**Hand-over after the customer visit**

The customer builds plasma etchers for research and pilot lines. They need the process module: an ICP-RIE etch chamber with its plasma source, source matching, wafer electrode, wafer lift and loading door. We would supply 30 a year.

**Work**
- One 200 mm silicon wafer at a time, loaded from room air.
- CF4, SF6, CHF3, O2, Ar and N2.
- 1,200 W source and 600 W bias, set independently, both at 13.56 MHz.
- Electrode held anywhere from 5 to 80 °C. Nothing may touch the wafer's top face.
- Wafer placed within 0.5 mm of centre.
- 200 sccm at 15 mTorr; base pressure 1e-6 mbar.
- The plasma must be visible, and one KF16 port stays free.

**Host interfaces** (x runs from loader to pump, from the chamber's axis)
- Loading slit 236 x 46, outer face at x -260. The robot carries the wafer at the slit's mid-height.
- Pump of 600 l/s on ISO-F 100, face at x 350, axis 288 below the slit's middle.
- Three M20 supports at (0, -220), (220, 220) and (-220, 220), through rails 60 deep, levelled 10 each way.
- Source power by N plug. The host's bias matcher hangs below on four M6 on a 220 circle, with a 7-16 plug; it can add 400 V DC.
- Available: insulating oil (4 l/min, 3 bar), air at 5 bar, nitrogen, helium to 8 Torr, 24 V, 200 V.

**Limits**
- 800 x 620 x 1,100 high; 170 kg.
- Monthly cleaning from above. The host's hoist lifts 50 kg.

**Safety**
- No live RF part within reach while the generators can run.
- The door stops for a hand or wafer in the slit, and stays put if power or air fails. The host encloses the loading side.

**Our shop:** milling, turning, sheet metal, welding, assembly and leak testing, with suppliers for castings, forgings, extrusions, mouldings, ceramics, printing, coatings, electronics and catalogue parts.

# The design

## What the wafer and the air ask for

Air pressure sets most loads. It presses a square lid seal of 440 with 0.44² x 101 kPa = 19.6 kN, so the lid needs only two dowels and its own weight.

The gas load is 200 sccm, or 3.4 mbar l/s. At 15 mTorr (0.020 mbar) that takes 170 l/s at the chamber.

Helium at 8 Torr behind the wafer carries its heat to the electrode. It also lifts with 1,067 Pa x 0.030 m² = 32 N, while the wafer weighs about 0.5 N. It must be held, and not from above.

## Choices that shape the module

| Question | Chosen | Rejected, and why |
|---|---|---|
| Plasma source | Coil above a ceramic window | Coil round a ceramic tube: two large ceramic seal faces |
| Chamber | One aluminium billet | Welded plates: long vacuum seams, and machining afterwards anyway. Casting: pores and a pattern, for 30 a year |
| Wafer hold | Electrostatic, by the electrode's anodic coat | Clamp ring: touches the top face. Gravity: 32 N against 0.5 N |
| Wafer lift | Three claws at the rim | Pins through the electrode: sealed holes in a live, oil-cooled plate |
| Door | Rises, then moves square to the wall | Plain slide: rubs its seal. Flap: swings into the robot's space |
| Pumping | Ring gap round the electrode's stem | Port in the chamber wall: draws gas to one side of the wafer |

## A window that carries 7.8 kN

The alumina window is a cup, 326 across its rim, with a floor 25 thick. Quartz would be eaten by fluorine. Air loads it with 7.8 kN over its seal circle of 313. As a simply supported plate it sees 1.24 x 0.101 x (156.5/25)² = 4.9 MPa, about doubled at the central gas hole. Alumina bears some 300 MPa, but heat adds about 1.3 MPa for each kelvin between middle and rim; that difference is still to be worked out.

The cup drops 30 into the source's bore. Its underside is 95 above the electrode's face, and the coil sits partly inside it.

The coil has three turns of 6 mm copper tube at radius 80, about 1.9 µH or 162 ohm. With 1,200 W into 1 ohm it carries 35 A rms, and 49 x 162 = 7.9 kV peak. The series capacitor is therefore a 20 kV vacuum type. Two steppers turn it and the shunt capacitor.

Fans cool the coil. Water would put joints above a hot ceramic at several kilovolts.

## A live plate that must stay cool

The electrode is 240 across, with a 196 chuck that the wafer overhangs by 2. Its two aluminium halves are brazed over an oil channel of 8 x 6. Oil at 4 l/min carries about 110 W/K, so 600 W of bias warms it by some 5 K, and with the source's heat by up to 16 K.

A 10 mm alumina disc insulates the electrode from an earthed table. The gap round the electrode's side is 2, too narrow for plasma. Six M5 screws in PEEK sleeves pull the stack together with 2 kN each.

Two fluted alumina pins in the helium way keep the gas from striking. An alumina ring covers the electrode's shoulder.

## Claws and gate

The fingers start 1.5 below the wafer and travel 25, so they raise it by 23.5. The robot's plane is 15 above the electrode, which leaves 8.5 to spare. A 0.16 N m servo on a 2 mm screw gives 2π x 0.16 x 0.9 / 0.002 = 450 N. A welded bellows seals the rod, since a sliding seal would carry air in with every stroke.

The open gate's top is 6.8 below the slit. It rises 65, meets two stop rollers, and the last 11.9 of lift drives cams at 15° that push it 3.2 onto the wall. Two 40 mm cylinders at 5 bar give 1,257 N. The cams turn that into 1,257 / tan 15° = 4.7 kN before friction, against an estimated 2.7 kN for the seal. What friction takes in cylinders, cams and guides must be calculated. Rollers behind the beam help take the push. The gate sits outside the wall, so vacuum helps to shut it.

## Pumping past the stem

The ring gap at the well's throat, 224 round a 170 stem, has 16,700 mm². The screen that keeps broken wafers out has slots of about 8,500 mm², and the port has 8,170 mm². At 11.6 l/s per cm² these two pass about 990 and 950 l/s. In series with the pump that leaves some 270 l/s, less what the ring gap and the duct take.

## Keeping hands off live copper

The hood's perforated panels are riveted, so the coil is reached only by lifting the hood. Hood, matcher cover, output cover and lid each close an interlock switch. The first three are in the RF loop, with two thermostats and a relay that watches all five fans. The lid's switch has its own pair, pins 19 and 20 of the module socket. The host runs the loop through that pair too, since with the lid off the live electrode lies open. The loop must also cut the 400 V DC that holds the wafer.

## Making thirty a year

No moulds or dies are worth making at this number.

| Pieces | Material | Process | What it asks of the shape |
|---|---|---|---|
| Chamber, lid, source base, gate and its beam | 6061, anodised | Milled | Seal faces and grooves open to the cutter |
| Table, lift ring | 6061, hard anodised | Turned | Seats on one axis |
| Electrode | 6061, hard anodised | Milled, vacuum brazed, lapped | Stock on the faces until after brazing |
| Window, insulator, edge ring, fingers | Alumina | Fired, ground | Simple faces for the wheel |
| Well, stem, bottom plate | 304L | Turned, rolled, welded | Sockets that centre the tubes |
| Gas line, bellows, vent valve's body and plunger | 316L | Turned, bent, welded | Thin weld lips at the bellows |
| Coil and conductors | Copper, silvered | Wound, sawn, cut | Screwed or brazed ends |
| Sheets of hood and matcher | 5052 | Laser, brake, drilled | Flat parts, few bends |
| Coil sleeve; screw sleeves | PTFE; PEEK | Turned | Round bodies |
| Cams, rollers, guide rods | 420 stainless | Hardened; cams wire-cut, the rest ground | Plain tracks |

Bought: capacitors, RF sensor, motors, ball screw, cylinders, air valves, gauge, switches, fans, fibre sensors, bearings, seals and screws.

## Order of assembly

1. Weld and braze the sub-assemblies; lap and anodise the electrode.
2. Put the columns into the chamber, then the claw lift, well and stem from below.
3. From above fit the claw ring, electrode and table, screen, edge ring and fingers.
4. Add the stop block, gate valve, light curtains, gauges, vent valve and viewport.
5. Build the lid with window, coil, hood and matcher, and lower it onto its dowels.
6. Finish the wiring, leak-test the module and try the interlocks. Pack the guard switch for the host's door.

## Checked against the brief

| Target | Verdict |
|---|---|
| 800 x 620 x 1,100 | Met: 707 x 555 x 992 |
| 170 kg | Met: 137 kg, estimated dry |
| Slit, pump, supports, RF and bias matcher | Met; the slit is 236.4 x 46.4, the pump's axis 600 - 312 = 288 below its middle, and with the rails 10 low the columns reach 7 past their nuts |
| Top face untouched | Met: held from below, lifted at the rim. The coat's thickness must yet be set so that 400 V holds against the helium's 32 N |
| Within 0.5 mm | To be tested: the nest allows 0.2 each way, and the fingers' play on their screws must be adjusted out |
| 1,200 W and 600 W | To be tested: the coil may run about 80 K over the air |
| 5 to 80 °C | To be tested; 5 °C under plasma needs colder oil, and the buyer must say how cold theirs comes |
| 200 sccm at 15 mTorr | To be worked out, then tested: some 270 l/s before duct losses, 170 needed. In molecular flow the port's tube passes only some 350 and could take the margin; the screen must then be more open |
| 1e-6 mbar | To be tested |
| Gases | Met by alumina at window and edge ring, and at the viewport by sapphire. Not yet met by the aluminium: the model still gives chamber, lid, gate, electrode, table, lift ring, claw posts and screen as plain, and their anodising must be entered. To be tested at the stainless screws on the chamber's floor |
| View and free port | Met: one port is blanked, and the viewport has a sapphire pane |
| Cleaning, 50 kg hoist | Cleaning met: ring, fingers and screen lift out from above. Hoist to be tested: the lid is an estimated 41 kg |
| No live RF in reach | Met at the source, by riveted panels and switched covers, and with the lid off, by its switch in the RF loop, by which the host must also cut the chuck's 400 V DC; below the electrode, the bias jack comes away with its screwed plate. Not met by the module alone at the open slit: the host must hold the generators and the 400 V off until the gate reports shut. A switch that only the shut gate presses must join the lid's in series. To be worked out are a place clear of the moving gate and the slit's light curtain, and a way for its wires to the lid's switch, since all 26 pins of the module socket are taken; the host then no longer sees the lid alone |
| Gate stops for a hand | To be tested: two light curtains make the host centre the air valve, and the gate stops within about 5 mm by estimate. In its last 2 mm the gate itself darkens the slit's curtain; how the host tells this from a hand must be settled |
| Gate stays put | To be tested: check valves shut the air in on both sides of the pistons |

These weak spots remain, and the first stays open until the buyer agrees to fit the switch:
- The light curtains are fibre sensors, not certified guards, so the host's enclosure stays necessary. Each module comes with a guard switch that the host must fit to the enclosure's door. Its two contacts cut the feeds of both gate solenoids, pins 1 and 2 of the module socket, so that the gate halts without the host's program.
- The electrode's height is fixed.
- The viewport's pane is sapphire, which costs more than quartz. Even behind the 40 mm deep opening, fluorine would cloud quartz in time.
- Every wafer lets room air into the chamber, which lengthens pumping.
- Reaching the coil means taking off the matcher and hood.

The model that follows leaves out the door's guard switch, which is bought and packed loose, and doesn't have the gate's switch yet: no release before the gate's switch is made, and before it, the door's guard switch and the sapphire pane are tried.

design.py (build123d, millimetres) builds the pieces and their assembly, and ends with product, the parts list, where each made piece names the folder of its shop programs. Its other words: bodies: what moves as one, the first standing still; joins: how the copies of a body hold; joints: a tree, each at 0 in the pose drawn; stops: copies that meet at the end of a range; couples: gears, screws, belts and cables; followers: pushed along until they touch; springs: their two ends; order: each copy with the way it comes from, and how far; show: about six seconds of the product at work; stands: false if it is held, hung or bolted down; mounted: what a wall, door or bench holds; part_of: the larger machine; yearly: how many are made in a year; spec: the ratings, loads, sizes and flows of such a product; drives: what moves each axis; tools: tool points with their payload; unit: two parts of one bought reducer or screw; harnesses: wires and cables with their ends, holds and runs, cut to length. Part 1 of 8:

FILE: design.py
"""ICP-RIE etch chamber module: chamber, plasma source with its matcher, cooled electrode, claw lift, gate valve and pumping well."""

import math
from functools import cache

from build123d import *


UP, DOWN, RIGHT, LEFT, BACK, FRONT = (0, 0, 1), (0, 0, -1), (1, 0, 0), (-1, 0, 0), (0, 1, 0), (0, -1, 0)
ON_BASE = (Align.CENTER, Align.CENTER, Align.MIN)
CENTRE, SIDES = [(0, 0)], (FRONT, RIGHT, BACK, LEFT)


def circle_of(d, count, start=0):
    return [(d / 2 * math.cos(a), d / 2 * math.sin(a)) for a in (math.radians(start + 360 * k / count) for k in range(count))]


def corners(x, y):
    return [(-x, -y), (x, -y), (x, y), (-x, y)]


def pair(y, x=0):
    return [(x, -y), (x, y)]


def spaced(count, pitch):
    return [(k - (count - 1) / 2) * pitch for k in range(count)]


# Standard sizes
CLEARANCE = {3: 3.4, 4: 4.5, 5: 5.5, 6: 6.6, 8: 9}
COUNTERBORE = {3: 6.5, 4: 8, 5: 10, 6: 11, 8: 15}
SUNK_HEAD = {3: 3.5, 5: 5.5, 6: 6.2}
TAP_DEPTH = {3: 8, 4: 10, 5: 12, 6: 14, 8: 16}
PITCH = {3: 0.5, 4: 0.7, 5: 0.8, 6: 1, 8: 1.25, 10: 1.5, 20: 2.5}
CAP_HEAD = {3: (5.5, 2.5), 4: (7, 3), 5: (8.5, 4), 6: (10, 5), 8: (13, 6)}  # across, key
BUTTON_HEAD = {3: (5.7, 2), 4: (7.6, 2.5), 5: (9.5, 3), 6: (10.5, 4)}
RIVET_D, RIVET_HOLE, RIVET_HEAD = 4, 4.2, (7, 2.4)
SEAL_GROOVE = {2: (2.7, 1.5), 3: (4, 2.3), 3.5: (4.6, 2.6), 4: (5.2, 3), 5: (6.5, 3.8)}  # cord: width, depth
FACE_SEAL_D, FACE_SEAL_PITCH, FACE_SEAL_NOSE, GAS_BORE = 14.29, 1.411, 12.2, 4.6  # face seal 1/4, 9/16-18
N_JACK_D, N_JACK_PITCH, N_JACK_L = 15.88, 1.058, 17  # type N, 5/8-24
BIAS_JACK_THREAD, BIAS_JACK_SIDE, BIAS_JACK_T, BIAS_JACK_L, JACK_SCREWS = (29, 1.5), 32, 4, 21.5, corners(12.35, 12.35)  # 7-16 flange jack
KF_D, KF_RECESS, KF_DEPTH, KF_WEB, KF_CLAMP_T = 30, 17.2, 2.5, 3.9, 10.5  # KF16
KF_SCREWS = circle_of(38.1, 6, 30)
TIGHT, SLIP = 0.02, 0.03  # a seat is reamed under size to press, over size to slip on a dowel
SPANNER_FLATS = (5, 17)  # from the end of a rod
LEAD_IN, PILOT, PILOT_PLAY, SOCKET_PLAY = 0.5, 3, 0.1, 0.2  # chamfer; a spigot's height and play; a tube's play in its weld socket
CLINCH_NUT, CLINCH_SHANK = {3: (4.2, 6.3, 1.5)}, 0.9  # hole, outside, height
LARGE_BUSH, SMALL_BUSH, WIPER_H = (20, 26, 30), (10, 14, 16), 4  # shaft, outside, length

# Chamber
CHAMBER_LEFT, CHAMBER_RIGHT, CHAMBER_W, CHAMBER_H, CHAMBER_R = -260, 250, 490, 200, 20
CHAMBER_Z, FLOOR_T, CAVITY, FLOOR_HOLE, CHAMBER_EDGE = 455, 35, 410, 230, 0.5
CHAMBER_TOP, FLOOR_Z = CHAMBER_Z + CHAMBER_H, CHAMBER_Z + FLOOR_T
SLIT_W, SLIT_H, SLIT_R, SLIT_Z = 236.4, 46.4, 4, 600  # slit for 200 mm wafers, 236 x 46 clear
PORT_PITCH, PORT_LOW, PORT_HIGH = 170, 508, 604
PORTS = [(-PORT_PITCH, PORT_LOW), (-PORT_PITCH, PORT_HIGH), (0, PORT_LOW), (PORT_PITCH, PORT_LOW)]  # gauge, switch, vent, spare
ELBOW_AT, ELBOW_UP, ELBOW_D, ELBOW_FLATS, ELBOW_HEAD = 78, 11, 28, 19, (66, 90)
GAUGE_TUBE, GAUGE_FLATS, GAUGE_HEX, GAUGE_D, GAUGE_CAN = 12, 14, (29, 44), 58, (38, 104)
GAUGE_THREAD, GAUGE_BORE, GAUGE_SOCKET_Z, SWITCH_SOCKET, M8_SOCKET = (8, 1), 3, 50, (0, 14, 15), (8, 9)
VIEW_Z, VIEW_OPENING, VIEW_SEAL, VIEW_PANE, VIEW_FRAME = 610, (90, 30, 12), (100, 40, 17, 3), (112, 52, 23), (140, 76, 35)  # viewport in the back wall
PANE_T, PANE_PLAY, UV_FILTER_T, RF_SCREEN_T, VIEW_FRAME_T, VIEW_SCREWS = 6, 0.4, 2, 0.5, 13, [*corners(28, 32), *circle_of(126, 2)]
VIEW_GASKET_T, VIEW_SQUEEZE = 2, 0.4
UV_FILTER_Z = PANE_T + VIEW_GASKET_T - VIEW_SQUEEZE
VIEW_POCKET = UV_FILTER_Z + UV_FILTER_T + RF_SCREEN_T
RF_SCREEN_HOLE, RF_SCREEN_HOLES = 4.5, (13, 5, 6, 5.2)  # columns, rows and their pitches
COLUMNS = [(0, -220), (220, 220), (-220, 220)]
COLUMN_L, COLUMN_IN, COLUMN_NUT_H, LEVEL_NUT_Z, COUNTER_NUT_Z = 250, 28, 18, 346, 249
LEVELLING = [360 * (z - LEVEL_NUT_Z) / PITCH[20] for z in (COUNTER_NUT_Z + 2 * COLUMN_NUT_H, CHAMBER_Z - 2 * COLUMN_NUT_H)]  # degrees, from counter nuts to lock nut
LID_SEAL, RF_GASKET = (440, 440, 35, 5), (466, 466, 48, 5)  # length, width, corner radius, cord
SCREEN_D, SCREEN_T, SCREEN_GAP, SCREEN_SLOT, SCREEN_RINGS, SCREEN_ARCS = 262, 2, 1, 5, (93, 101, 109), ((-41, -3), (3, 41))
SCREEN_ANGLES, SCREEN_TONGUE_L, SCREEN_TONGUE_W, SCREEN_HOLES, SCREEN_PULL = range(45, 360, 90), 178, 24, pair(6, 172), 97
SCREEN_SCREWS = [tuple(Vector(hole).rotate(Axis.Z, a))[:2] for a in SCREEN_ANGLES for hole in SCREEN_HOLES]
LID_DOWELS, EYE_BOLT_HOLES = corners(232, 227)[::2], corners(232, 227)[1::2]
EARTH_STUD, EARTH_STUD_L, EARTH_STUD_IN, NUT_M6, WASHER_M6 = (165, 225), 35, 12, (6, 10, 5.2), (6.4, 12, 1.6)
BOND_X, BOND_Z, BOND_TAG_T, BOND_TAPPED = (-190, -110), (-30, 12), 1, 14  # the lid's earth lead, on chamber and lid, from their joint

# Vent valve; its pieces are laid out along the plunger, from the outlet's axis
VENT_AT, VENT_INLET, VENT_L, VENT_D, VENT_START, VENT_SHOULDER = 70, 36, 70, 36, -14, 20
STUB_TUBE, STUB_BORE, STUB_FLATS, STUB_HEX, STUB_COLLAR = 14, 9, 19, (34, 51), 18
STUB_THREAD, STUB_IN, STUB_TAPPED, VENT_FLATS, VENT_FLATS_TO, VENT_END_FLATS = (10, 1), 7, 8.5, 30, 18, (32, 52, 64)
STUB_L = VENT_AT - VENT_FLATS / 2
VENT_SEAT, VENT_LIFT, VENT_ROOM, VENT_GUIDE, VENT_GUIDE_Z, VENT_BORE = -7, 2, 11, 12, 6, 30
VENT_THREAD, VENT_THREAD_L, VENT_SPIGOT_Z, VENT_BREATHER = (33, 1), 8, 37, 2
PLUNGER_Z, PLUNGER_NOSE, PLUNGER_PLAY, VENT_PISTON, TIP_D, TIP_H, TIP_SHANK = -5, 8, 0.1, (38, 46), 7, 3, 5
GUIDE_SEALS_Z, BORE_SEALS_Z = (10, 22), (34, 42)
VENT_SPRING_D, VENT_SPRING_WIRE, VENT_SPRING_Z, VENT_SPRING_L, VENT_SPRING_FREE = 22, 2.5, 40, 26, 40  # 150 N on the seat
AIR_FLAT, AIR_PORT_Z, AIR_WAY_R, AIR_WAY, TELLTALE, TELLTALE_Z = 17, 8, 10.5, 3, 1.5, 14.5

# O-rings: bore, cord
BASE_SEAL, WINDOW_SEAL, NOZZLE_SEAL = (315, 5), (308, 5), (22, 2)
WELL_SEAL, BOTTOM_SEAL, STEM_SEAL, INSULATOR_SEAL, BELLOWS_SEAL = (240, 4), (255, 4), (150, 3), (110, 3), (26, 3)
GUIDE_SEAL, BORE_SEAL, STUB_SEAL, SEAL_STRETCH = (8.5, 2), (26.5, 2), (11, 2), 0.4

# Lid and plasma source
LID_L, LID_T, LUG_FROM, LUG_TO, LUG_OUT, LUG_R, LUG_ROOT_R = 500, 25, 76, 223, 50, 5, 6
HOIST_SCREWS = [((LUG_FROM + LUG_TO) / 2 + x, y - (CHAMBER_W + LUG_OUT) / 2) for x, y in corners(55, 10)]
LID_TOP, LID_LIFT = CHAMBER_TOP + LID_T, 250
SOURCE, SOURCE_R, SOURCE_H, BASE_H, SOURCE_BORE, BORE_DEPTH = 350, 10, 310, 60, 300, 220
BASE_TOP, SEAT_Z = LID_TOP + BASE_H, FLOOR_Z + BORE_DEPTH
BASE_SCREWS, BASE_SCREW_SUNK = corners(150, 150), 14
BASE_DOWEL, BASE_DOWELS, BASE_SLOT = (6, 20), corners(160, 120)[::2], (8, 6.05)  # the first dowel stands in a hole, the second in a slot that points at the first
WINDOW_D, WINDOW_T, WINDOW_DROP, WINDOW_RECESS, WINDOW_R, WINDOW_PLAY = 326, 25, 30, 256, 6, 2
WINDOW_Z = SEAT_Z - WINDOW_DROP
RECESS_Z, CUSHION_Z = WINDOW_Z + WINDOW_T, SEAT_Z + WINDOW_T
CENTRING_Z = 730
COIL_R, COIL_PITCH, COIL_TURNS, COIL_TUBE, COIL_Z = 80, 12, 3, 6, 714  # 1.9 uH
HOT_LEAD_Z, JOG_AT, JOG_ANGLE, JOG_R = 772, 50, 45, 15  # the live lead steps up, clear of the window clamp
COIL_TOP = COIL_Z + COIL_PITCH * COIL_TURNS
LUG_H, LUG_SPAN, LUG_SETBACK, EARTH_X, EARTH_POST_D, RISER_X, RISER = 10, (-6, 22), 9, 80, 12, -137, 10
STRAP_T, EYE_REACH, BRAZE_PLAY, TUBE_WALL = 2, 8, 0.1, 1
COIL_WINDING = (COIL_R, COIL_PITCH, COIL_TURNS, EARTH_X - LUG_SETBACK, -RISER_X - LUG_SETBACK)
CLAMP_T, CLAMP_REACH, CLAMP_D, CLAMP_FLATS = 6, 158, 374, 340
CLAMP_SCREWS = corners(CLAMP_REACH, COIL_R) + corners(COIL_R, CLAMP_REACH)
EARTH_Z, EARTH_W, EARTH_BAND_Z, EARTH_TAB_W, EARTH_TAB_SCREWS = BASE_TOP + CLAMP_T, 30, 54, 40, [(y, 16) for y in spaced(2, 24)]  # the last on the matcher's output wall
EARTH_CLAMP_SCREWS = [(x, y) for x, y in CLAMP_SCREWS if y == CLAMP_REACH]
FORMER_H, FORMER_FLOOR, FORMER_BORE, FORMER_VENT, FORMER_VENTS = 80, 5, 138, 32, circle_of(94, 6)
FORMER_D, COIL_START = 2 * (COIL_R - SOCKET_PLAY) - COIL_TUBE, 90
FORMER_PORT, FORMER_PORT_Z, FORMER_PORTS = 24, 22, range(15, 360, 30)  # the air passes between the turns and on over the window
COMB_L, COMB_W, COMB_T, COMB_NOTCH, COMB_ANGLES, COMB_SCREWS = 40, 12, 10, 6.5, (60, 180, 300), pair(COIL_PITCH / 2)
COMB_NOTCHES = [(0, y, 0) for y in spaced(COIL_TURNS, COIL_PITCH)]
COMBS = [Rot(0, 0, COIL_START + a) * Plane((FORMER_D / 2, 0, (COIL_Z + COIL_TOP) / 2 + COIL_PITCH * (a - 180) / 360), BACK, RIGHT).location for a in COMB_ANGLES]
NOZZLE_H, NOZZLE_FLANGE, NOZZLE_COLLAR, NOZZLE_BOSS, NOZZLE_THREAD, NOZZLE_TAPPED, SOCKET, SOCKET_D = 32, 34, (45, 4), (24, 20), (16, 1.5), 14.5, 5, 9
NOZZLE_CAP_D, NOZZLE_CAP_H, NOZZLE_CAP_FLATS, PLENUM_D, PLENUM, JET_D, JET_Z, JET_ANGLES = 24, 20, 22, 6, 17, 1, -15, range(0, 360, 45)
FERRULE_Z, FERRULE_L, FERRULE_SEAT = 23, 14, 12
GAS_INLET, GAS_TUBE, GAS_RUN_Z, GAS_BEND_R, INLET_DROP, INLET_RISE = (-135, -75), 6, 805, 15, 15, 29
INLET_HEX, INLET_PLAY, INLET_COLLAR, INLET_WASHER = (17, 4.5), 0.3, (24, 6), (15, 28, 2.5)
GAS_START = RECESS_Z + NOZZLE_H - SOCKET
GAS_LEGS = (GAS_RUN_Z - GAS_START, math.hypot(*GAS_INLET))  # up, then across

# Hood
HOOD_H, HOOD_WALL, HOOD_TOP_T, HOOD_LIP = 120, 3, 5, 22
HOOD_TOP = BASE_TOP + HOOD_H
HOOD_CEILING = HOOD_TOP - HOOD_TOP_T
HOOD_POSTS, HOOD_POST_D, HOOD_STUD, RISER_HOLE = corners(164.5, 164.5), 14, (6, 12), 48
HOOD_POST_FLATS, HOOD_GAP, HOOD_GASKET_T = (12, 40, 52), 1, 1.5  # the posts carry the hood, and its walls squeeze the gaskets
GAS_LAST_LEG = HOOD_CEILING - INLET_DROP + SOCKET - GAS_RUN_Z
PANEL_L, PANEL_H, PANEL_T, PANEL_Z, PANEL_PITCH, PANEL_HOLE, PANEL_HOLES, PANEL_WINDOW = 300, 90, 1.5, 800, 8, 4, (35, 7), (282, 62, 4)
PANEL_RIVETS = [(x, z) for x in spaced(3, 120) for z in spaced(2, 76)]
HOOD_FAN, MATCHER_FAN = (40, 28, 32), (92, 25, 82.5)  # side, depth, screw pitch
HOOD_FAN_X, FAN_SCREWS = spaced(2, 8 * PANEL_PITCH), corners(HOOD_FAN[2] / 2, HOOD_FAN[2] / 2)
GRILLE_D, GRILLE_HUB, GRILLE_SPOKE, GRILLE_SPOKES = 37, 14, 1.6, 9
DEFLECTOR_W, DEFLECTOR_FLANGE, DEFLECTOR_Z, DEFLECTOR_ROOF, DEFLECTOR_L, DEFLECTOR_ANGLE = 112, 260, 23, 32, 60, 60
FAN_LEAD_Z, FAN_LEAD_IN, FAN_LEAD_WAY = PANEL_Z + PANEL_PITCH, 17, (20, 16, 5)
SWITCH_H, SWITCH_W, SWITCH_REACH, SWITCH_TRAVEL, SWITCH_SCREWS = 10, 16, 11, (-1, 2), spaced(2, 22)
HOOD_SWITCH = Pos(*HOOD_POSTS[2], HOOD_CEILING) * Rot(180, 0, 45) * Pos(0, HOOD_POST_D / 2 + SWITCH_REACH)  # a post presses its roller
HOOD_SWITCH_SCREWS = [tuple((HOOD_SWITCH * Pos(x, 0)).position)[:2] for x in SWITCH_SCREWS]
THERMOSTAT, THERMOSTAT_D, THERMOSTAT_H, THERMOSTAT_EAR, THERMOSTAT_SCREWS = (95, 20), 16, 14, 1, pair(12)
BASE_THERMOSTAT = (40, 705)  # on the source base's right side
BASE_THERMOSTAT_SCREWS = [(BASE_THERMOSTAT[0] + y, BASE_THERMOSTAT[1]) for _, y in THERMOSTAT_SCREWS]
LID_SWITCH_X, STRIKER_L, STRIKER_H = 135, 32, 20
LID_SWITCH_SCREWS = [(LID_SWITCH_X + x, CHAMBER_W / 2) for x in SWITCH_SCREWS]

# Matcher; its cross walls are laid out from the middle of the floor's upper face
MATCHER_LEFT, MATCHER_L, MATCHER_Y, MATCHER_W, COVER_T, MATCHER_FLOOR_T, WALL_T = -105, 350, -7, 256, 1.5, 4, 6
MATCHER_RIGHT, MATCHER_TOP, DECK_Z = MATCHER_LEFT + MATCHER_L, LID_TOP + SOURCE_H - COVER_T, HOOD_TOP + MATCHER_FLOOR_T
WALL_W, WALL_H = MATCHER_W - 2 * COVER_T, MATCHER_TOP - COVER_T - DECK_Z
PARTITION_X, END_WALL_X = 147, MATCHER_RIGHT - WALL_T
WALL_FEET, MOUNT_FEET = spaced(3, 112), spaced(2, 40)
ACCESS_L, ACCESS_H, ACCESS_Z, ACCESS_ROWS = 54, 38, 89, spaced(3, 13)
WALL_SIDE_SCREWS = {MATCHER_LEFT: [16, 59], PARTITION_X: [10, 56, 102], END_WALL_X: []}
WALL_TOP_SCREWS = {MATCHER_LEFT: [-110, 0], PARTITION_X: spaced(3, 87), END_WALL_X: spaced(2, 220)}
SIDE_VENT_X, SIDE_VENT_Z, END_VENT_Z = 198, 71, 57
SIDE_VENT, END_VENT, PARTITION_VENT = 5, 8, 10
SIDE_VENTS, END_VENTS, PARTITION_VENTS = (9, 15, 6.5, 5.6), (11, 7, 11.5, 10), (10, 3, 14, 12)  # columns, rows and their pitches
BLOCK_X, BLOCK_L, BLOCK_W, BLOCK_H, BLOCK_SCREW_Z = -73, 35, 20, 22, 11
MATCHER_SCREWS = [(x, y) for x in (-40, 120) for y in spaced(2, 90)]
GROMMET_X, GROMMET_Z, GROMMET_D, GROMMET_ROOM = 208, 36, 12, 16
GROMMET = (GROMMET_D, MATCHER_FLOOR_T, 9, 14.5, 2)  # hole, sheet, bore, outside, lip
OUTPUT_LEFT, OUTPUT_W, OUTPUT_LIP, OUTPUT_FOOT = -170, 75, 17, 14
OUTPUT_Y = MATCHER_Y + (MATCHER_W - OUTPUT_W) / 2
OUTPUT_LIP_SCREWS = [OUTPUT_Y - MATCHER_Y + y for y in spaced(2, 40)]
OUTPUT_FOOT_SCREWS = [(RISER_X + x, OUTPUT_Y - OUTPUT_W / 2 - 9) for x in spaced(2, 40)]
CAP_Y, CAP_Z, CAP_X, CAP_D, CAP_L, CAP_COLLAR, CAP_FLAT = COIL_R - MATCHER_Y, 61, 85, 50, 100, 16, 24
CAP_SCREWS, CAP_PILOT, MOUNT_T, LOAD_MOUNT_W, TUNE_MOUNT_W = circle_of(36, 4, 45), 20, 12, 60, 50
PAD_X, PAD_D, PAD_H, PAD_TAPPED, PAD_STRAP_W = -43, 44, 50, 8, 20  # the fixed capacitor beside the load capacitor
HOT_TAP_X, COLD_TAP_X, TAP_Z = CAP_X - CAP_L + CAP_COLLAR / 2, CAP_X - CAP_COLLAR / 2, CAP_Z + CAP_FLAT
LINK_BAR = Vector(COLD_TAP_X - HOT_TAP_X, 2 * CAP_Y)
SENSOR_Z, SENSOR_TAB_X, SENSOR_TAB_T, INPUT_BAR_W, SENSOR_SCREWS = 100, 132, 5, 14, corners(12, 12)[::2]
SHAFT_X, PULLEY_X, PULLEY_L, PULLEY_SCREWS, DRIVE_PLATE_X, DRIVE_PLATE_T = 129, 153.5, 22, (11.5, 19), 178, 3
BELT_PITCH, SMALL_TEETH, LARGE_TEETH = 2, 20, 60
STEPPER_Y, STEPPER_Z, STEPPER_SLIDE, STEPPER_TAPPED, STEPPER_SCREWS = CAP_Y - 40.5, CAP_Z - 30, 3, 4.5, corners(15.5, 15.5)  # NEMA 17
DRIVE_SPACERS = [(-112, 14), (112, 14), (-20, 68), (20, 68)]
BOARD_L, BOARD_W, BOARD_T, BOARD_Y, BOARD_Z, BOARD_OFF = 150, 60, 1.6, 25, 88, 10
BOARD_HOLE, BOARD_R, BOARD_HOLES = 3.2, 2, [(x, y) for x in spaced(3, 70) for y in spaced(2, 50)]
BOARD_SPACERS = [(BOARD_Y + y, BOARD_Z + z) for y, z in BOARD_HOLES]
DSUB_Z, DSUB_SCREWS = 28, spaced(2, 33.3)
CAP_NOSE, CAP_COUPLING_X, SHAFT_COLLAR, SHAFT_L, BEARING_626 = 27, 116, (9, 6), 39.5, (6, 19, 6)
OUTPUT_ROD_D, OUTPUT_STUD, OUTPUT_BUSH_D, OUTPUT_BUSH_HEAD, CREEP = 10, (6, 9), 32, 37, 6
OUTPUT_ROD_L, SENSOR_HOLES, DSUB_WINDOW, WIRE_WINDOW = CAP_X - CAP_L - RISER_X - RISER / 2, (17, 23), (28.2, 11.6, 3), (24, 30, 6)
BUSH_NOSE_D, BUSH_NOSE_L = 16, MATCHER_LEFT - RISER_X - RISER / 2 - 1
OUTPUT_SWITCH, OUTPUT_GROMMET = (OUTPUT_Y - MATCHER_Y, WALL_H + COVER_T - SWITCH_REACH), (66, 96)  # the output cover presses its roller
OUTPUT_SWITCH_SCREWS = [(OUTPUT_SWITCH[0] + y, OUTPUT_SWITCH[1]) for y in SWITCH_SCREWS]
DRIVE_PLATE_W, DRIVE_PLATE_Z, STEPPER_PILOT, POT_THREAD = 240, (5, 78), 22, (10, 0.75)
POT_NUT, POT_ROOM, POT_LEAF, POT_LEAF_T, POT_LEAF_HOLE, POT_SCREWS = (14, 2), 18, (40, 22), 1, 4, circle_of(30, 2)
MATCHER_FAN_SCREWS = corners(MATCHER_FAN[2] / 2, MATCHER_FAN[2] / 2)
FLOOR_SCREWS = [(x + WALL_T / 2, y) for x in WALL_TOP_SCREWS for y in WALL_FEET] + [(CAP_X + MOUNT_T / 2, c + y) for c in (-CAP_Y, CAP_Y) for y in MOUNT_FEET]
COVER_SIDE_SCREWS = [(x + WALL_T / 2, z) for x, rows in WALL_SIDE_SCREWS.items() for z in rows]
COVER_TOP_SCREWS = [(x + WALL_T / 2, y) for x, rows in WALL_TOP_SCREWS.items() for y in rows]
COVER_BLOCK_SCREWS = [(BLOCK_X + x, BLOCK_SCREW_Z) for x in SWITCH_SCREWS]
LIP_SCREWS = [(MATCHER_LEFT + WALL_T / 2, y) for y in OUTPUT_LIP_SCREWS]
ACCESS_X = MATCHER_LEFT + ACCESS_L / 2
ACCESS_SCREWS = [(ACCESS_X + x, ACCESS_Z + z) for x in spaced(2, ACCESS_L - WALL_T) for z in ACCESS_ROWS]

# Well and pump port
WELL_D, WELL_WALL, WELL_Z, FLANGE_T, WELL_SOCKET = 254, 3, 237, 14, 6
TOP_FLANGE_D, THROAT, BOTTOM_D, BOTTOM_Z, WELL_BORE = 296, 224, 292, WELL_Z - FLANGE_T, WELL_D - 2 * WELL_WALL
WELL_SCREWS, BOTTOM_SCREWS = circle_of(278, 8, 22.5), circle_of(276, 12, 15)
BOTTOM_SUNK, BOTTOM_TAPPED = 6, 9.6
BIAS_MATCHER_SCREWS, BIAS_MATCHER_TAPPED = circle_of(220, 4, 45), 10  # the host's bias matcher hangs here, right under the jack
PUMP_Z, PUMP_FACE_X, PUMP_TUBE, PUMP_BORE, PUMP_FLANGE_D, PUMP_FLANGE_T = 312, 350, 110, 102, 165, 12  # ISO-F 100
PUMP_BOLTS = circle_of(145, 8, 22.5)
PUMP_ENDS, STEM_FOOT, STEM_MOUTH, TRUED_L = 109, 169, 165.5, 8  # the tubes' ends are turned to size
WELL_TUBE_L = CHAMBER_Z - WELL_Z - 2 * (FLANGE_T - WELL_SOCKET)
BRANCH_Z, BRANCH_HOLE, BRANCH_END = PUMP_Z - WELL_Z - FLANGE_T + WELL_SOCKET, PUMP_ENDS + 0.1, PUMP_FACE_X - PUMP_FLANGE_T + WELL_SOCKET

# Electrode
WAFER_D, WAFER_T, WAFER_Z, CHUCK_D, ELECTRODE_D = 200, 0.725, 585, 196, 240
EDGE_RING_D, TABLE_D, RIM_H, STEM_D, STEM_WALL = 325, 320, 16, 170, 3
TOP_T, PLATEAU, ELECTRODE_BASE_T, INSULATOR_T, TABLE_FLOOR, STEM_HEAD_T = 14, 4, 12, 10, 18, 16
BRAZE_Z = WAFER_Z - TOP_T
ELECTRODE_Z = BRAZE_Z - ELECTRODE_BASE_T
INSULATOR_Z = ELECTRODE_Z - INSULATOR_T
TABLE_Z, RIM_Z = INSULATOR_Z - TABLE_FLOOR, WAFER_Z - RIM_H
STEM_HEAD_Z, RING_H = TABLE_Z - STEM_HEAD_T, RIM_H + 2
WAFER_POCKET, RING_GAP = WAFER_D + 1.4, 0.4  # the ring clears both the electrode's shoulder and the wafer's rim
RING_STEPS = [(CHUCK_D + 1, -1, RING_H + 1), (ELECTRODE_D + RING_GAP, -1, RIM_H - PLATEAU + RING_GAP), (WAFER_POCKET, RIM_H - RING_GAP, RING_H + 1)]  # the last is the wafer pocket 200
POCKET_WALL, POCKET_ANGLE = RIM_H + 0.5, 35  # above its upright wall the pocket opens, to lead the wafer in
POCKET_MOUTH = [(WAFER_POCKET / 2 + (z - POCKET_WALL) * math.tan(math.radians(POCKET_ANGLE)), z) for z in (POCKET_WALL, RING_H + 1)]
STEM_SCREWS, ELECTRODE_SCREWS, SERVICE_SCREWS = circle_of(136, 6), circle_of(90, 6, 30), circle_of(160, 4, 45)
SERVICE_HOLE, SERVICE_T, SLEEVE_HEAD, SLEEVE_SKIRT, INSULATOR_HOLE = 70, 6, 2.5, 13, 10
HEAVY_WASHER, SPRING_WASHER, SPRING_WASHER_H = (5.3, 15, 2), (5.3, 11, 1.2), 1.4  # bore, outside, thickness
WASHER_Z = TABLE_Z - SLEEVE_HEAD - HEAVY_WASHER[2]
SERVICE_Z = BOTTOM_Z - SERVICE_T
OIL_R, OIL_LOOPS, OIL_W, OIL_H, OIL_TUBE, OIL_BORE = 24, (60, 80), 8, 6, 8, 6
OIL_TUBE_Z, OIL_TUBE_L = 183, 370  # the tubes end under the service plate, where the host's hoses push on
OIL_PORTS, OIL_LANE, OIL_THREAD, GLAND_THREAD = pair(OIL_R), 9, (10, 1), (14, 1)
HELIUM_X, HELIUM_TUBE, HELIUM_BORE, HELIUM_THREAD, HELIUM_GLAND, HELIUM_HOLE = -12, 4, 2.5, 5, (8, 1), 1.6
HELIUM_RING, HELIUM_GROOVE_R, HELIUM_GROOVE_H, CHUCK_EDGE_R, CHUCK_CORNER_R = 80, 8, 0.2, 1, 2
FITTING_IN, ARRESTOR_SEAT, ARRESTOR_ROOF, FLUTE_W, FLUTE_H = 8, 4.1, 1.2, 1, 0.5
CHUCK_ARRESTOR, LINE_ARRESTOR = (3.9, 16.5), (HELIUM_BORE + 0.08, 50)  # across, long
STEM_FOOT_BORE, STEM_HEAD_BORE, SPIGOT_WALL, TABLE_NECK, SERVICE_D, JACK_HOLE = 148, 120, 5, 260, 174, 20
DARK_SPACE, INSULATOR_PLAY, SLEEVE_D, SLEEVE_BORE, SLEEVE_HEAD_D, SKIRT_BORE = 2, 0.4, 9, 5.2, 19, 15.5
BIAS_X, BIAS_ROD_D, BIAS_ROD_FLATS, BIAS_STUD, BIAS_ROD_Z = 22, 12, (10, 25, 37), (8, 11), BOTTOM_Z + 8
CONTACT_BAND, CONTACT_HOLE, CONTACT_LIP, CONTACT_GAP, CONTACT_FLOAT = (7, 8, 12), (7.4, 20), 1.2, 2.5, 4  # the rod may stand so much nearer the jack
PROBE_L, COUPLER_X, COUPLER_L, SMA_THREAD = 20, -42, 14, (6.35, 0.706)  # fibre coupler SMA 905, 1/4-36

# Claw lift
LIFT_STROKE, LIFT_X, LIFT_ROD_D = 25, -152, 16
CLAW_ANGLES, CLAW_R, CLAW_W, CLAW_T, CLAW_TIP_R, FINGER_W, FINGER_Z = (0, 120, 240), 149, 20, 8, 92, 8, 580
CLAW_DROP, FINGER_ROOM, FINGER_SLOPE = 1.5, 2, 2  # lowered, the fingers hang clear of the wafer above and of their slots' floors
CLAW_SCREWS, FINGER_T, TIP_T, WAFER_LIFT = pair(5), 6, WAFER_Z - CLAW_DROP - FINGER_Z, LIFT_STROKE - CLAW_DROP
CLAW_NEST = WAFER_D + 0.4
LIFT_RING_D, LIFT_RING_BORE, LIFT_RING_Z, LIFT_RING_T, RING_SEAT = 330, 270, 494, 8, 3
RING_GUIDE_X, RING_GUIDE_D, RING_GUIDE_BORE, RING_GUIDE_L, RING_GUIDE_PLAY = 161, 8, 4.1, 40, 0.2  # across from the lift rod
BELLOWS_D, BELLOWS_BORE, BELLOWS_Z, BELLOWS_L = 36, 22, 336, 66
BELLOWS_FLANGE, BELLOWS_FLANGE_R, BELLOWS_SCREWS, BELLOWS_PILOT = (40, 64, 12), 6, corners(12, 25), 24
WELD_LIP, WELD_RELIEF, ROD_BUSH_D, ROD_BUSH_L, ROD_BUSH_VENT = 0.8, 2, 20, 30, 3
ROD_FOOT_D, ROD_FOOT_H, ROD_COLLAR_D, ROD_COLLAR_H = 32, 20, 40, 6
ARM_Z, ARM_T, ARM_SCREWS, ARM_BACK, ARM_EARS, ARM_NOSE = 278, 18, pair(9), -26, (-8, 12), 18
RAM_X, RAM_SIDE, GUIDE_L, LIFT_GUIDES = -178, 44, 105, pair(31)
MOTOR_Z, BARREL_Z, LIFT_BLOCK_Z, LIFT_BLOCK_H, LIFT_BLOCK_W = 83, 133, 198, 73, 84
LIFT_BLOCK_TOP, RAM_SCREWS, GROOVE_W, BLOCK_GROOVES = LIFT_BLOCK_Z + LIFT_BLOCK_H, circle_of(46, 4, 45), 4, [x - 4 for x in spaced(3, 10)]
BALL_SCREW_LEAD, BALL_NUT_L, NUT_NOSE, NUT_ROOM, SCREW_ROOM = 2, 22, (16, 8), 28, (11, 44)
PUSH_ROD_FLATS, BLOCK_SUNK, GREASE_Z = (17, 6), 41, 160
COUPLING_Z, COUPLING_L, COUPLING_SCREWS, KEY_HOLE, HOUSING_SUNK = 96, 24, (5, 19), 6, 8
MOTOR_PILOT, COUPLING_ROOM, BEARING_608, BEARING_NUT, BEARING_SHOULDER, RAM_DOWEL = 30, 36, (8, 22, 7), (8, 14, 5), 18, (4, 12)
RETAINER_THREAD, RETAINER_L, RETAINER_NOSE, RETAINER_RECESS, RETAINER_SLOT = (25, 1), 7, (21.5, 2.5), (21, 2), (4, 2)
BALL_NUT_Z, BEARING_Z = LIFT_BLOCK_Z - PILOT - LIFT_STROKE - BALL_NUT_L, BARREL_Z - BEARING_608[2]
PUSH_ROD_L, ROD_SEAT, ROD_TOP = ARM_Z - BALL_NUT_Z - BALL_NUT_L, BELLOWS_Z - ARM_Z - ARM_T, LIFT_RING_Z + RING_SEAT - ARM_Z - ARM_T
LIFT_PLATE_X, LIFT_PLATE_T, LIFT_PLATE_W, LIFT_PLATE_Z = -207, 10, 90, 186
LIFT_PLATE_SCREWS = [(y, z) for y in spaced(2, 70) for z in (214, 262)]
FOOT_SCREWS, FOOT_EDGE_SCREWS, FOOT_SPAN, FOOT_T = [(-25, y) for y in spaced(3, 32)], [(-LIFT_PLATE_T / 2, y) for y in spaced(5, 18)], (-33, 2), 12
FLAG_Y, FLAG_T, FLAG_SCREWS, SLOT_SENSOR_Z, SLOT_SENSOR_SCREWS = -30, 1.5, (-22, -15), 355, spaced(2, 19)
FLAG_FOOT, FLAG_W, FLAG_STEM_X, FLAG_TAB_L = 14, 6, -9, 16
SLOT_SENSORS = [(FLAG_Y - FLAG_T / 2, SLOT_SENSOR_Z + z) for z in (0, LIFT_STROKE)]

# Gate valve
VALVE_W, VALVE_T, VALVE_Z, VALVE_PLATE, CYLINDER_L, CYLINDER_SIDE, VALVE_STROKE = 180, 60, 300, 25, 125, 52, 80
CYLINDER_X, CYLINDER_Y, CYLINDER_Z = -292, 64, VALVE_Z + VALVE_PLATE
HEAD_Z = CYLINDER_Z + CYLINDER_L
VALVE_LEFT = CHAMBER_LEFT - VALVE_T
CYLINDER_BOLTS, BLOCK_BOLTS, TIE_ROD_L, TIE_ROD_IN, TIE_ROD_HOLE = corners(19, 19), pair(20, 18), 165, 8, 11
ROD_THREAD, ROD_OUT, ROD_END_L, CYLINDER_PORT = (10, 1.25), 7, 19, (9.73, 0.907)  # ISO 21287, bore 40, ports G1/8
TIE_BOLTS = [(x, y + c) for c in (-CYLINDER_Y, CYLINDER_Y) for x, y in CYLINDER_BOLTS] + BLOCK_BOLTS
HEAD_ROW, RIB_ROW, RIB_T, RIB_H = 468, 487, 20, 22
HEAD_SCREWS, RIB_SCREWS = [(y, HEAD_ROW) for y in spaced(3, 78)], [(y, RIB_ROW) for y in spaced(2, 84)]
RIB_W, HEAD_DOWEL, HEAD_DOWELS, ROD_CLEARANCE, BREATHER = 110, (6, 20), [(y, HEAD_ROW) for y in spaced(2, 76)], 18, 4
VALVE_COVER_W, VALVE_COVER_T, VALVE_COVER_SCREWS, VALVE_WINDOW, VALVE_WINDOW_PITCH = 108, 2, spaced(2, 100), (30, 110), 48
GATE_W, GATE_H, GATE_T, GATE_Z, GATE_GAP = 320, 70, 18, 500, 3.2
GATE_X = CHAMBER_LEFT - GATE_GAP - GATE_T
FLOAT_L, ROD_STUD_L, GUIDE_SEAT, GUIDE_ROD_D = GATE_Z - HEAD_Z - ROD_OUT, 16, 6, LARGE_BUSH[0] - 0.02
GATE_SEAL, GATE_CORD = (250, 57, 14), 3.5
BEAM_X, BEAM_W, BEAM_T, BEAM_H, BEAM_LEAD_IN = -298, 250, 30, 64, 1
VALVE_GUIDES, VALVE_GUIDE_L, GUIDE_FLATS, POCKET_R, GATE_SCREW_WAY = pair(20), 173, 17, 3.5, 7.5
CAM_ANGLE, CAM_Y, CAM_W, CAM_DEPTH, CAM_H, CAM_SCREWS = 15, 105, 14, 23, 58, (6, 52)
CAM_WAY = Vector(math.sin(math.radians(CAM_ANGLE)), 0, -math.cos(math.radians(CAM_ANGLE)))
GATE_RISE = SLIT_Z - GATE_Z - GATE_H / 2
CAM_TRAVEL = (VALVE_STROKE - GATE_RISE) / -CAM_WAY.Z
CAM_SHUT = GATE_GAP / CAM_WAY.X  # the gate meets the wall while cams and cylinders have stroke to spare
GATE_SHUT = GATE_RISE - CAM_SHUT * CAM_WAY.Z
ROLLER_D, ROLLER_PITCH, ROLLER_PLAY, TRACK_PLAY, ROLLER_PIN, SPRING_PIN = 8, 12, 0.06, 0.2, (5, 40), (10, 12)
ROLLERS = [Vector(-8, 0, 16) - CAM_WAY * s for s in (0, ROLLER_PITCH)]
CAM_SLOT = [ROLLERS[0] - CAM_WAY * TRACK_PLAY / 2, ROLLERS[1] - CAM_WAY * (CAM_TRAVEL - TRACK_PLAY / 2)]
SPRING_X, SPRING_D, SPRING_WIRE, SPRING_SEAT, SPRING_L, SPRING_FREE = -293, 16, 1.5, 8, 38, 55
SPRING_LUG_W, SPRING_LUG_SCREWS, SPRING_CUP = 22, spaced(2, 11), 2
CAM_SUNK, CAM_SUNK_R, PISTON_Z, PISTON_H, CYLINDER_PORTS, REED_X = 6, 0.5, 14, 14, (10, 112), 6
BANJO_X, BANJO_OFF, BANJO_REACH = CYLINDER_X + CYLINDER_SIDE / 2, 8, 18
LARGE_BANJO, SMALL_BANJO = (CYLINDER_PORT[0], 5, 14, 12), (5, 4, 10, 8)  # thread and its length, body, hexagon
GATE_SCREWS = [(y, z) for y in (-CAM_Y, CAM_Y) for z in CAM_SCREWS] + [(y, CAM_SCREWS[1]) for y in SPRING_LUG_SCREWS]
REEDS = [(CYLINDER_X + REED_X, CYLINDER_Y + CYLINDER_SIDE / 2 - 2, CYLINDER_Z + PISTON_Z + PISTON_H / 2 + z) for z in (0, round(GATE_SHUT))]
LOWER_BUSH_Z, UPPER_BUSH_Z = GATE_Z - VALVE_GUIDE_L + VALVE_STROKE, HEAD_Z + VALVE_PLATE - WIPER_H - LARGE_BUSH[2]
STOP_ROLLER, BACK_ROLLER, BACK_ROLLER_PLAY = (13, 9, 5, 13), (19, 11, 8, 20), 0.1  # across, wide, stud and its length
STOP_BLOCK_W, STOP_BLOCK_T, STOP_FOOT, STOP_WEB, STOP_REBATE, STOP_SCREWS = 100, 15, 5, (4, 10.5), 2, spaced(4, 12)
STOP_X, STOP_Z = GATE_X + 10, SLIT_Z + GATE_H / 2 + STOP_ROLLER[0] / 2
BACK_ROLLER_X, BACK_ROLLER_Z = BEAM_X - (BEAM_T + BACK_ROLLER[0]) / 2 - BACK_ROLLER_PLAY, 636

# Scanner bracket, sensor hoop and service panel
CURTAIN_X, BRACKET_T, HOOP_T, SERVICE_PANEL_T = -343, 2.5, 4, 3  # the fibre heads sit on the inner faces of bracket and hoop
SCANNER_W, SCANNER_DROP, SCANNER_SCREWS = 150, 19, spaced(2, 130)
HOOP_Z, HOOP_H, HOOP_END_X = 544, 40, -218
HOOP_SCREWS = [(HOOP_END_X - 9, HOOP_Z + z) for z in spaced(2, 24)]
FIBRE_L, FIBRE_H, FIBRE_T, FIBRE_SCREWS, CURTAIN_W = 136, 16, 8, spaced(2, 44), 130  # upright, before the stop block and its rollers
SLIT_HEAD_Y, SLIT_HEAD_L, SLIT_HEAD_T, SLIT_CURTAIN = 185, 60, 5, (50, 1.5)  # across the whole slit, between the wall and the rising gate
SLIT_HEAD_SEAT, SLIT_HEAD_SUNK = (FIBRE_H + SOCKET_PLAY, SLIT_HEAD_L + 2 * SLIT_R, SLIT_R), 1.3
SLIT_HEADS, SLIT_HEAD_X = spaced(2, 2 * SLIT_HEAD_Y), CHAMBER_LEFT + SLIT_HEAD_SUNK
SLIT_HEAD_SCREWS = [(y, SLIT_Z + z) for y in SLIT_HEADS for z in FIBRE_SCREWS]
SERVICE_PANEL_X, SERVICE_PANEL_Y, SERVICE_PANEL_L, SERVICE_PANEL_H = 20, 200, 180, 80
SERVICE_PANEL_SCREWS = [(x, -16) for x in spaced(2, 150)]
MANIFOLD_X, AMPLIFIER_X, SOCKET_X, UNIT_Z = -48, 10, 58, -44
AMPLIFIER_SCREWS, SOCKET_SCREWS, SOCKET_HOLE, UNIT_FOOT = pair(28), corners(12.3, 12.3), 24.5, 3
PANEL_UNITS = [(AMPLIFIER_X, AMPLIFIER_SCREWS), (SOCKET_X, SOCKET_SCREWS)]

# Air manifold, laid out from the middle of its face on the service panel
MANIFOLD_L, MANIFOLD_W, MANIFOLD_T, MANIFOLD_SCREWS, GALLERY_Z, OUTLET_Z, AIR_TAPPED, COLLET_L = 45, 56, 20, pair(10), 14, 7, 5.5, 14
GATE_STATION, VENT_STATION, WAY_PITCH, AIR_RISER, SOLENOID_H, SOLENOID_REACH, SOLENOID_SCREWS = 10, -10, 10, 2.5, 19, 36, corners(4.5, 13)[::2]
CHECK_H, THROTTLE_L = 15, 26
GATE_VALVE_Z = MANIFOLD_T + CHECK_H
GALLERIES = [(-MANIFOLD_L / 2, y, GALLERY_Z) for y in spaced(3, 2 * WAY_PITCH)]  # the gate's two exhausts, with the supply between them
GATE_OUTLETS = [(MANIFOLD_L / 2, y, OUTLET_Z) for y in spaced(2, 2 * WAY_PITCH)]
VENT_OUTLET, VENT_EXHAUST = [(VENT_STATION, y, OUTLET_Z) for y in spaced(2, MANIFOLD_W)]

# Cable tie mounts: the piece that carries each, its place, the way that it faces and the way that the lines run
TIE_MOUNT_H, TIE_MOUNT_FOOT, TIE_MOUNT_EAR = 6, 2.5, 11

TIE_MOUNTS = {
    "signals back": ("chamber", (-118, 152, CHAMBER_Z), DOWN, LEFT),
    "signals left": ("chamber", (-236, 120, CHAMBER_Z), DOWN, FRONT),
    "pilot back": ("chamber", (160, 180, CHAMBER_Z), DOWN, LEFT),
    "pilot middle": ("chamber", (195, 75, CHAMBER_Z), DOWN, FRONT),
    "pilot right": ("chamber", (235, -AIR_PORT_Z, CHAMBER_Z), DOWN, LEFT),
    "air back": ("chamber", (-130, 182, CHAMBER_Z), DOWN, RIGHT),
    "air left": ("chamber", (-200, 165, CHAMBER_Z), DOWN, RIGHT),
    "air fork": ("chamber", (-250, 142, CHAMBER_Z), DOWN, BACK),
    "fibres top": ("chamber", (CHAMBER_LEFT, 178, 648), LEFT, BACK),
    "fibres high": ("chamber", (CHAMBER_LEFT, 218, 590), LEFT, DOWN),
    "fibres low": ("chamber", (CHAMBER_LEFT, 185, 470), LEFT, DOWN),
    "fibres under": ("chamber", (-180, 195, CHAMBER_Z), DOWN, RIGHT),
    "fibres back": ("chamber", (-82, 238, CHAMBER_Z), DOWN, RIGHT),
    "lid wall": ("chamber", (LID_SWITCH_X, CHAMBER_W / 2, 520), BACK, DOWN),
    "lid under": ("chamber", (LID_SWITCH_X, 215, CHAMBER_Z), DOWN, FRONT),
    "gauges back": ("chamber", (165, 100, CHAMBER_Z), DOWN, FRONT),
    "gauges middle": ("chamber", (175, -15, CHAMBER_Z), DOWN, BACK),
    "gauges fork": ("chamber", (215, -100, CHAMBER_Z), DOWN, RIGHT),
    "gauges wall": ("chamber", (CHAMBER_RIGHT, -90, 537), RIGHT, UP),
    "slot sensors": ("lift plate", (LIFT_PLATE_X, 32, 390), RIGHT, BACK),
    "hood right front": ("hood top", (150, -70, HOOD_CEILING), DOWN, FRONT),
    "hood front": ("hood top", (115, -132, HOOD_CEILING), DOWN, LEFT),
    "hood right back": ("hood top", (150, 60, HOOD_CEILING), DOWN, FRONT),
    "hood back": ("hood top", (115, 122, HOOD_CEILING), DOWN, RIGHT),
    "matcher right": ("matcher floor", (95, -25, DECK_Z), UP, LEFT),
    "matcher left": ("matcher floor", (-30, -40, DECK_Z), UP, LEFT),
    "matcher output": ("matcher floor", (-58, 18, DECK_Z), UP, FRONT),
    "matcher wall": ("output wall", (MATCHER_LEFT + WALL_T, 49, DECK_Z + 17), RIGHT, DOWN),  # keeps the wires off the live rod
    "matcher drive": ("drive plate", (DRIVE_PLATE_X + DRIVE_PLATE_T, MATCHER_Y + 6, DECK_Z + 56), RIGHT, DOWN),
    "hood drive": ("drive plate", (DRIVE_PLATE_X + DRIVE_PLATE_T, MATCHER_Y - 6, DECK_Z + 56), RIGHT, UP),
}
TIE_PLACES = {name: Plane(point, along, way).location for name, (_, point, way, along) in TIE_MOUNTS.items()}


# Features

def level(points, z, x=0, y=0):
    return [(x + u, y + v, z) for u, v in points]


def upright(points, x, y=0, z=0):
    return [(x, y + u, z + v) for u, v in points]


def facing(point, way):
    """A place whose z runs along way; on upright faces its x lies level."""
    return Plane(point, RIGHT if way[2] else (-way[1], way[0], 0), way).location


def block(x0, x1, y0, y1, z0, z1, r=0, mode=Mode.ADD):
    with BuildSketch(Plane.XY.offset(z0)) as plan:
        with Locations(((x0 + x1) / 2, (y0 + y1) / 2)):
            RectangleRounded(x1 - x0, y1 - y0, r) if r else Rectangle(x1 - x0, y1 - y0)
    extrude(plan.sketch, z1 - z0, mode=mode)


def slab(length, width, z0, z1, r=0, mode=Mode.ADD):
    block(-length / 2, length / 2, -width / 2, width / 2, z0, z1, r, mode)


def disc(d, z0, z1, mode=Mode.ADD):
    with Locations((0, 0, z0)):
        Cylinder(d / 2, z1 - z0, align=ON_BASE, mode=mode)


def bore(d, z0, z1):
    disc(d, z0, z1, Mode.SUBTRACT)


def hexagon(flats, z0, z1, mode=Mode.ADD):
    with BuildSketch(Plane.XY.offset(z0)) as plan:
        RegularPolygon(flats / 2, 6, major_radius=False)
    extrude(plan.sketch, z1 - z0, mode=mode)


def turned(*profile, arc=360, mode=Mode.ADD):
    with BuildSketch(Plane.XZ) as section:
        Polygon(*profile, align=None)
    revolve(section.sketch, Axis.Z, arc, mode=mode)


def drill(points, way, d, depth):
    with Locations(*[facing(p, way) for p in points]):
        Cylinder(d / 2, depth, align=ON_BASE, mode=Mode.SUBTRACT)


def tap(points, way, size, depth):
    """Tapped holes, drawn at the thread's major diameter."""
    drill(points, way, size, depth)


def ream(points, way, d, depth):
    """Reamed or bored seats, with a lead-in."""
    drill(points, way, d, depth)
    with Locations(*[facing(p, way) for p in points]):
        Cone(d / 2 + LEAD_IN, d / 2, LEAD_IN, align=ON_BASE, mode=Mode.SUBTRACT)


def tie_mount_taps(host, origin):
    return [([tuple((TIE_PLACES[name] * Pos(0, TIE_MOUNT_EAR)).position - origin)], tuple(-v for v in way), 3, 6) for name, (on, _, way, _) in TIE_MOUNTS.items() if on == host]


def pilot(hole, z, way):
    """A spigot that centres the piece in a hole of its neighbour."""
    r, end = (hole - PILOT_PLAY * (1 if hole < 100 else 2)) / 2, z + way[2] * PILOT
    turned((0, z), (r, z), (r, end - way[2] * LEAD_IN), (r - LEAD_IN, end), (0, end))


def relief(root, z0, z1):
    turned((root / 2, z0), (root, z0), (root, z1), (root / 2, z1), mode=Mode.SUBTRACT)


def stud(d, length, way, pitch=None, z=0):
    """A thread that stands on z, with a relief of two pitches and a chamfered start."""
    pitch = pitch or PITCH[d]
    r, root, neck = d / 2, round(d / 2 - 0.7 * pitch, 1), 2 * pitch
    turned(*[(x, z + way[2] * h) for x, h in ((0, 0), (root, 0), (root, neck), (r, neck), (r, length - r + root), (root, length), (0, length))])


def flats(across, z0, z1):
    with Locations(*[(x, 0, z0) for x in spaced(2, 2 * across)]):
        Box(across, 2 * across, z1 - z0, align=ON_BASE, mode=Mode.SUBTRACT)


def screw_holes(points, way, size, depth, sunk=0):
    drill(points, way, CLEARANCE[size], depth)
    if sunk:
        drill(points, way, COUNTERBORE[size], sunk)


def pocket(point, way, width, height, r, depth):
    with BuildSketch(Plane(facing(point, way))) as outline:
        RectangleRounded(width, height, r)
    extrude(outline.sketch, depth, dir=way, mode=Mode.SUBTRACT)


def seal_groove(seal, z, way):
    """The ring hugs the groove's inner wall."""
    (width, depth), r = SEAL_GROOVE[seal[1]], seal[0] / 2
    floor = z + way[2] * depth
    turned((r, z), (r + width, z), (r + width, floor), (r, floor), mode=Mode.SUBTRACT)


def piston_groove(seal, z):
    width = SEAL_GROOVE[seal[1]][0]
    relief(seal[0] + SEAL_STRETCH, z - width / 2, z + width / 2)


def track_groove(point, way, length, width, r, cord):
    wide, depth = SEAL_GROOVE[cord]
    with BuildSketch(Plane(facing(point, way))) as track:
        RectangleRounded(length + wide, width + wide, r + wide / 2)
        RectangleRounded(length - wide, width - wide, r - wide / 2, mode=Mode.SUBTRACT)
    extrude(track.sketch, depth, dir=way, mode=Mode.SUBTRACT)


def folded(plane, path, t, r, width):
    """Sheet with bends of inner radius r; it lies on the left of its path."""
    points = [Vector(p) for p in path]
    left = [(b - a).normalized().rotate(Axis.Z, 90) for a, b in zip(points, points[1:])]
    inner = [p + (a + b) * t / (1 + a.dot(b)) for p, a, b in zip(points, left[:1] + left, left + left[-1:])]
    with BuildSketch(plane) as section:
        Polygon(*points, *inner[::-1], align=None)
        for a, b, *bend in zip(left, left[1:], inner[1:], points[1:]):
            for p, radius in zip(bend, (r, r + t) if a.cross(b).Z > 0 else (r + t, r)):
                fillet([v for v in section.vertices() if (Vector(v) - p).length < 0.001], radius)
    extrude(section.sketch, width, dir=plane.z_dir)


def kf_flange(tube, length):
    """KF16 flange, its face on z = 0."""
    back = 3 + (KF_D - tube) / 2 * math.tan(math.radians(15))
    turned((0, KF_DEPTH), (KF_RECESS / 2, KF_DEPTH), (KF_RECESS / 2, 0), (KF_D / 2, 0), (KF_D / 2, 3), (tube / 2, back), (tube / 2, length), (0, length))


def kf_stub(tube, across, span, length, thread):
    """KF16 flange, neck and hexagon, ending in a screw-in stud."""
    kf_flange(tube, length)
    hexagon(across, *span)
    stud(thread[0], STUB_IN, UP, thread[1], length)


def sealed_port(point, way, thread, seal):
    """The thread for a screw-in stud, and the gland for the O-ring under its shoulder."""
    tap([point], way, thread[0], STUB_TAPPED)
    drill([point], way, seal[0] + 2 * seal[1] + SOCKET_PLAY, SEAL_GROOVE[seal[1]][1])


def m8_socket(point, way):
    with Locations(facing(point, way)):
        Cylinder(M8_SOCKET[0] / 2, 2 * M8_SOCKET[1])


@cache
def face_seal_end(length):
    """Face seal 1/4 male, from z = 0 to the tip of its bead."""
    with BuildPart() as end:
        disc(FACE_SEAL_D, 0, length - 4.8)
        disc(FACE_SEAL_NOSE, 0, length - 0.4)
        with Locations((0, 0, length - 0.8)):
            Torus(7.85 / 2, 0.8)
    return end.part


def n_jack(z):
    """N jack, standing on z."""
    disc(N_JACK_D, z, z + N_JACK_L)
    bore(8.1, z + N_JACK_L - 9.2, z + N_JACK_L)
    disc(3, z, z + N_JACK_L - 4)
    bore(1.7, z + N_JACK_L - 9.2, z + N_JACK_L)


def shank(d, length):
    turned((0, 0), (d / 2, 0), (d / 2, d / 10 - length), (0.4 * d, -length), (0, -length))
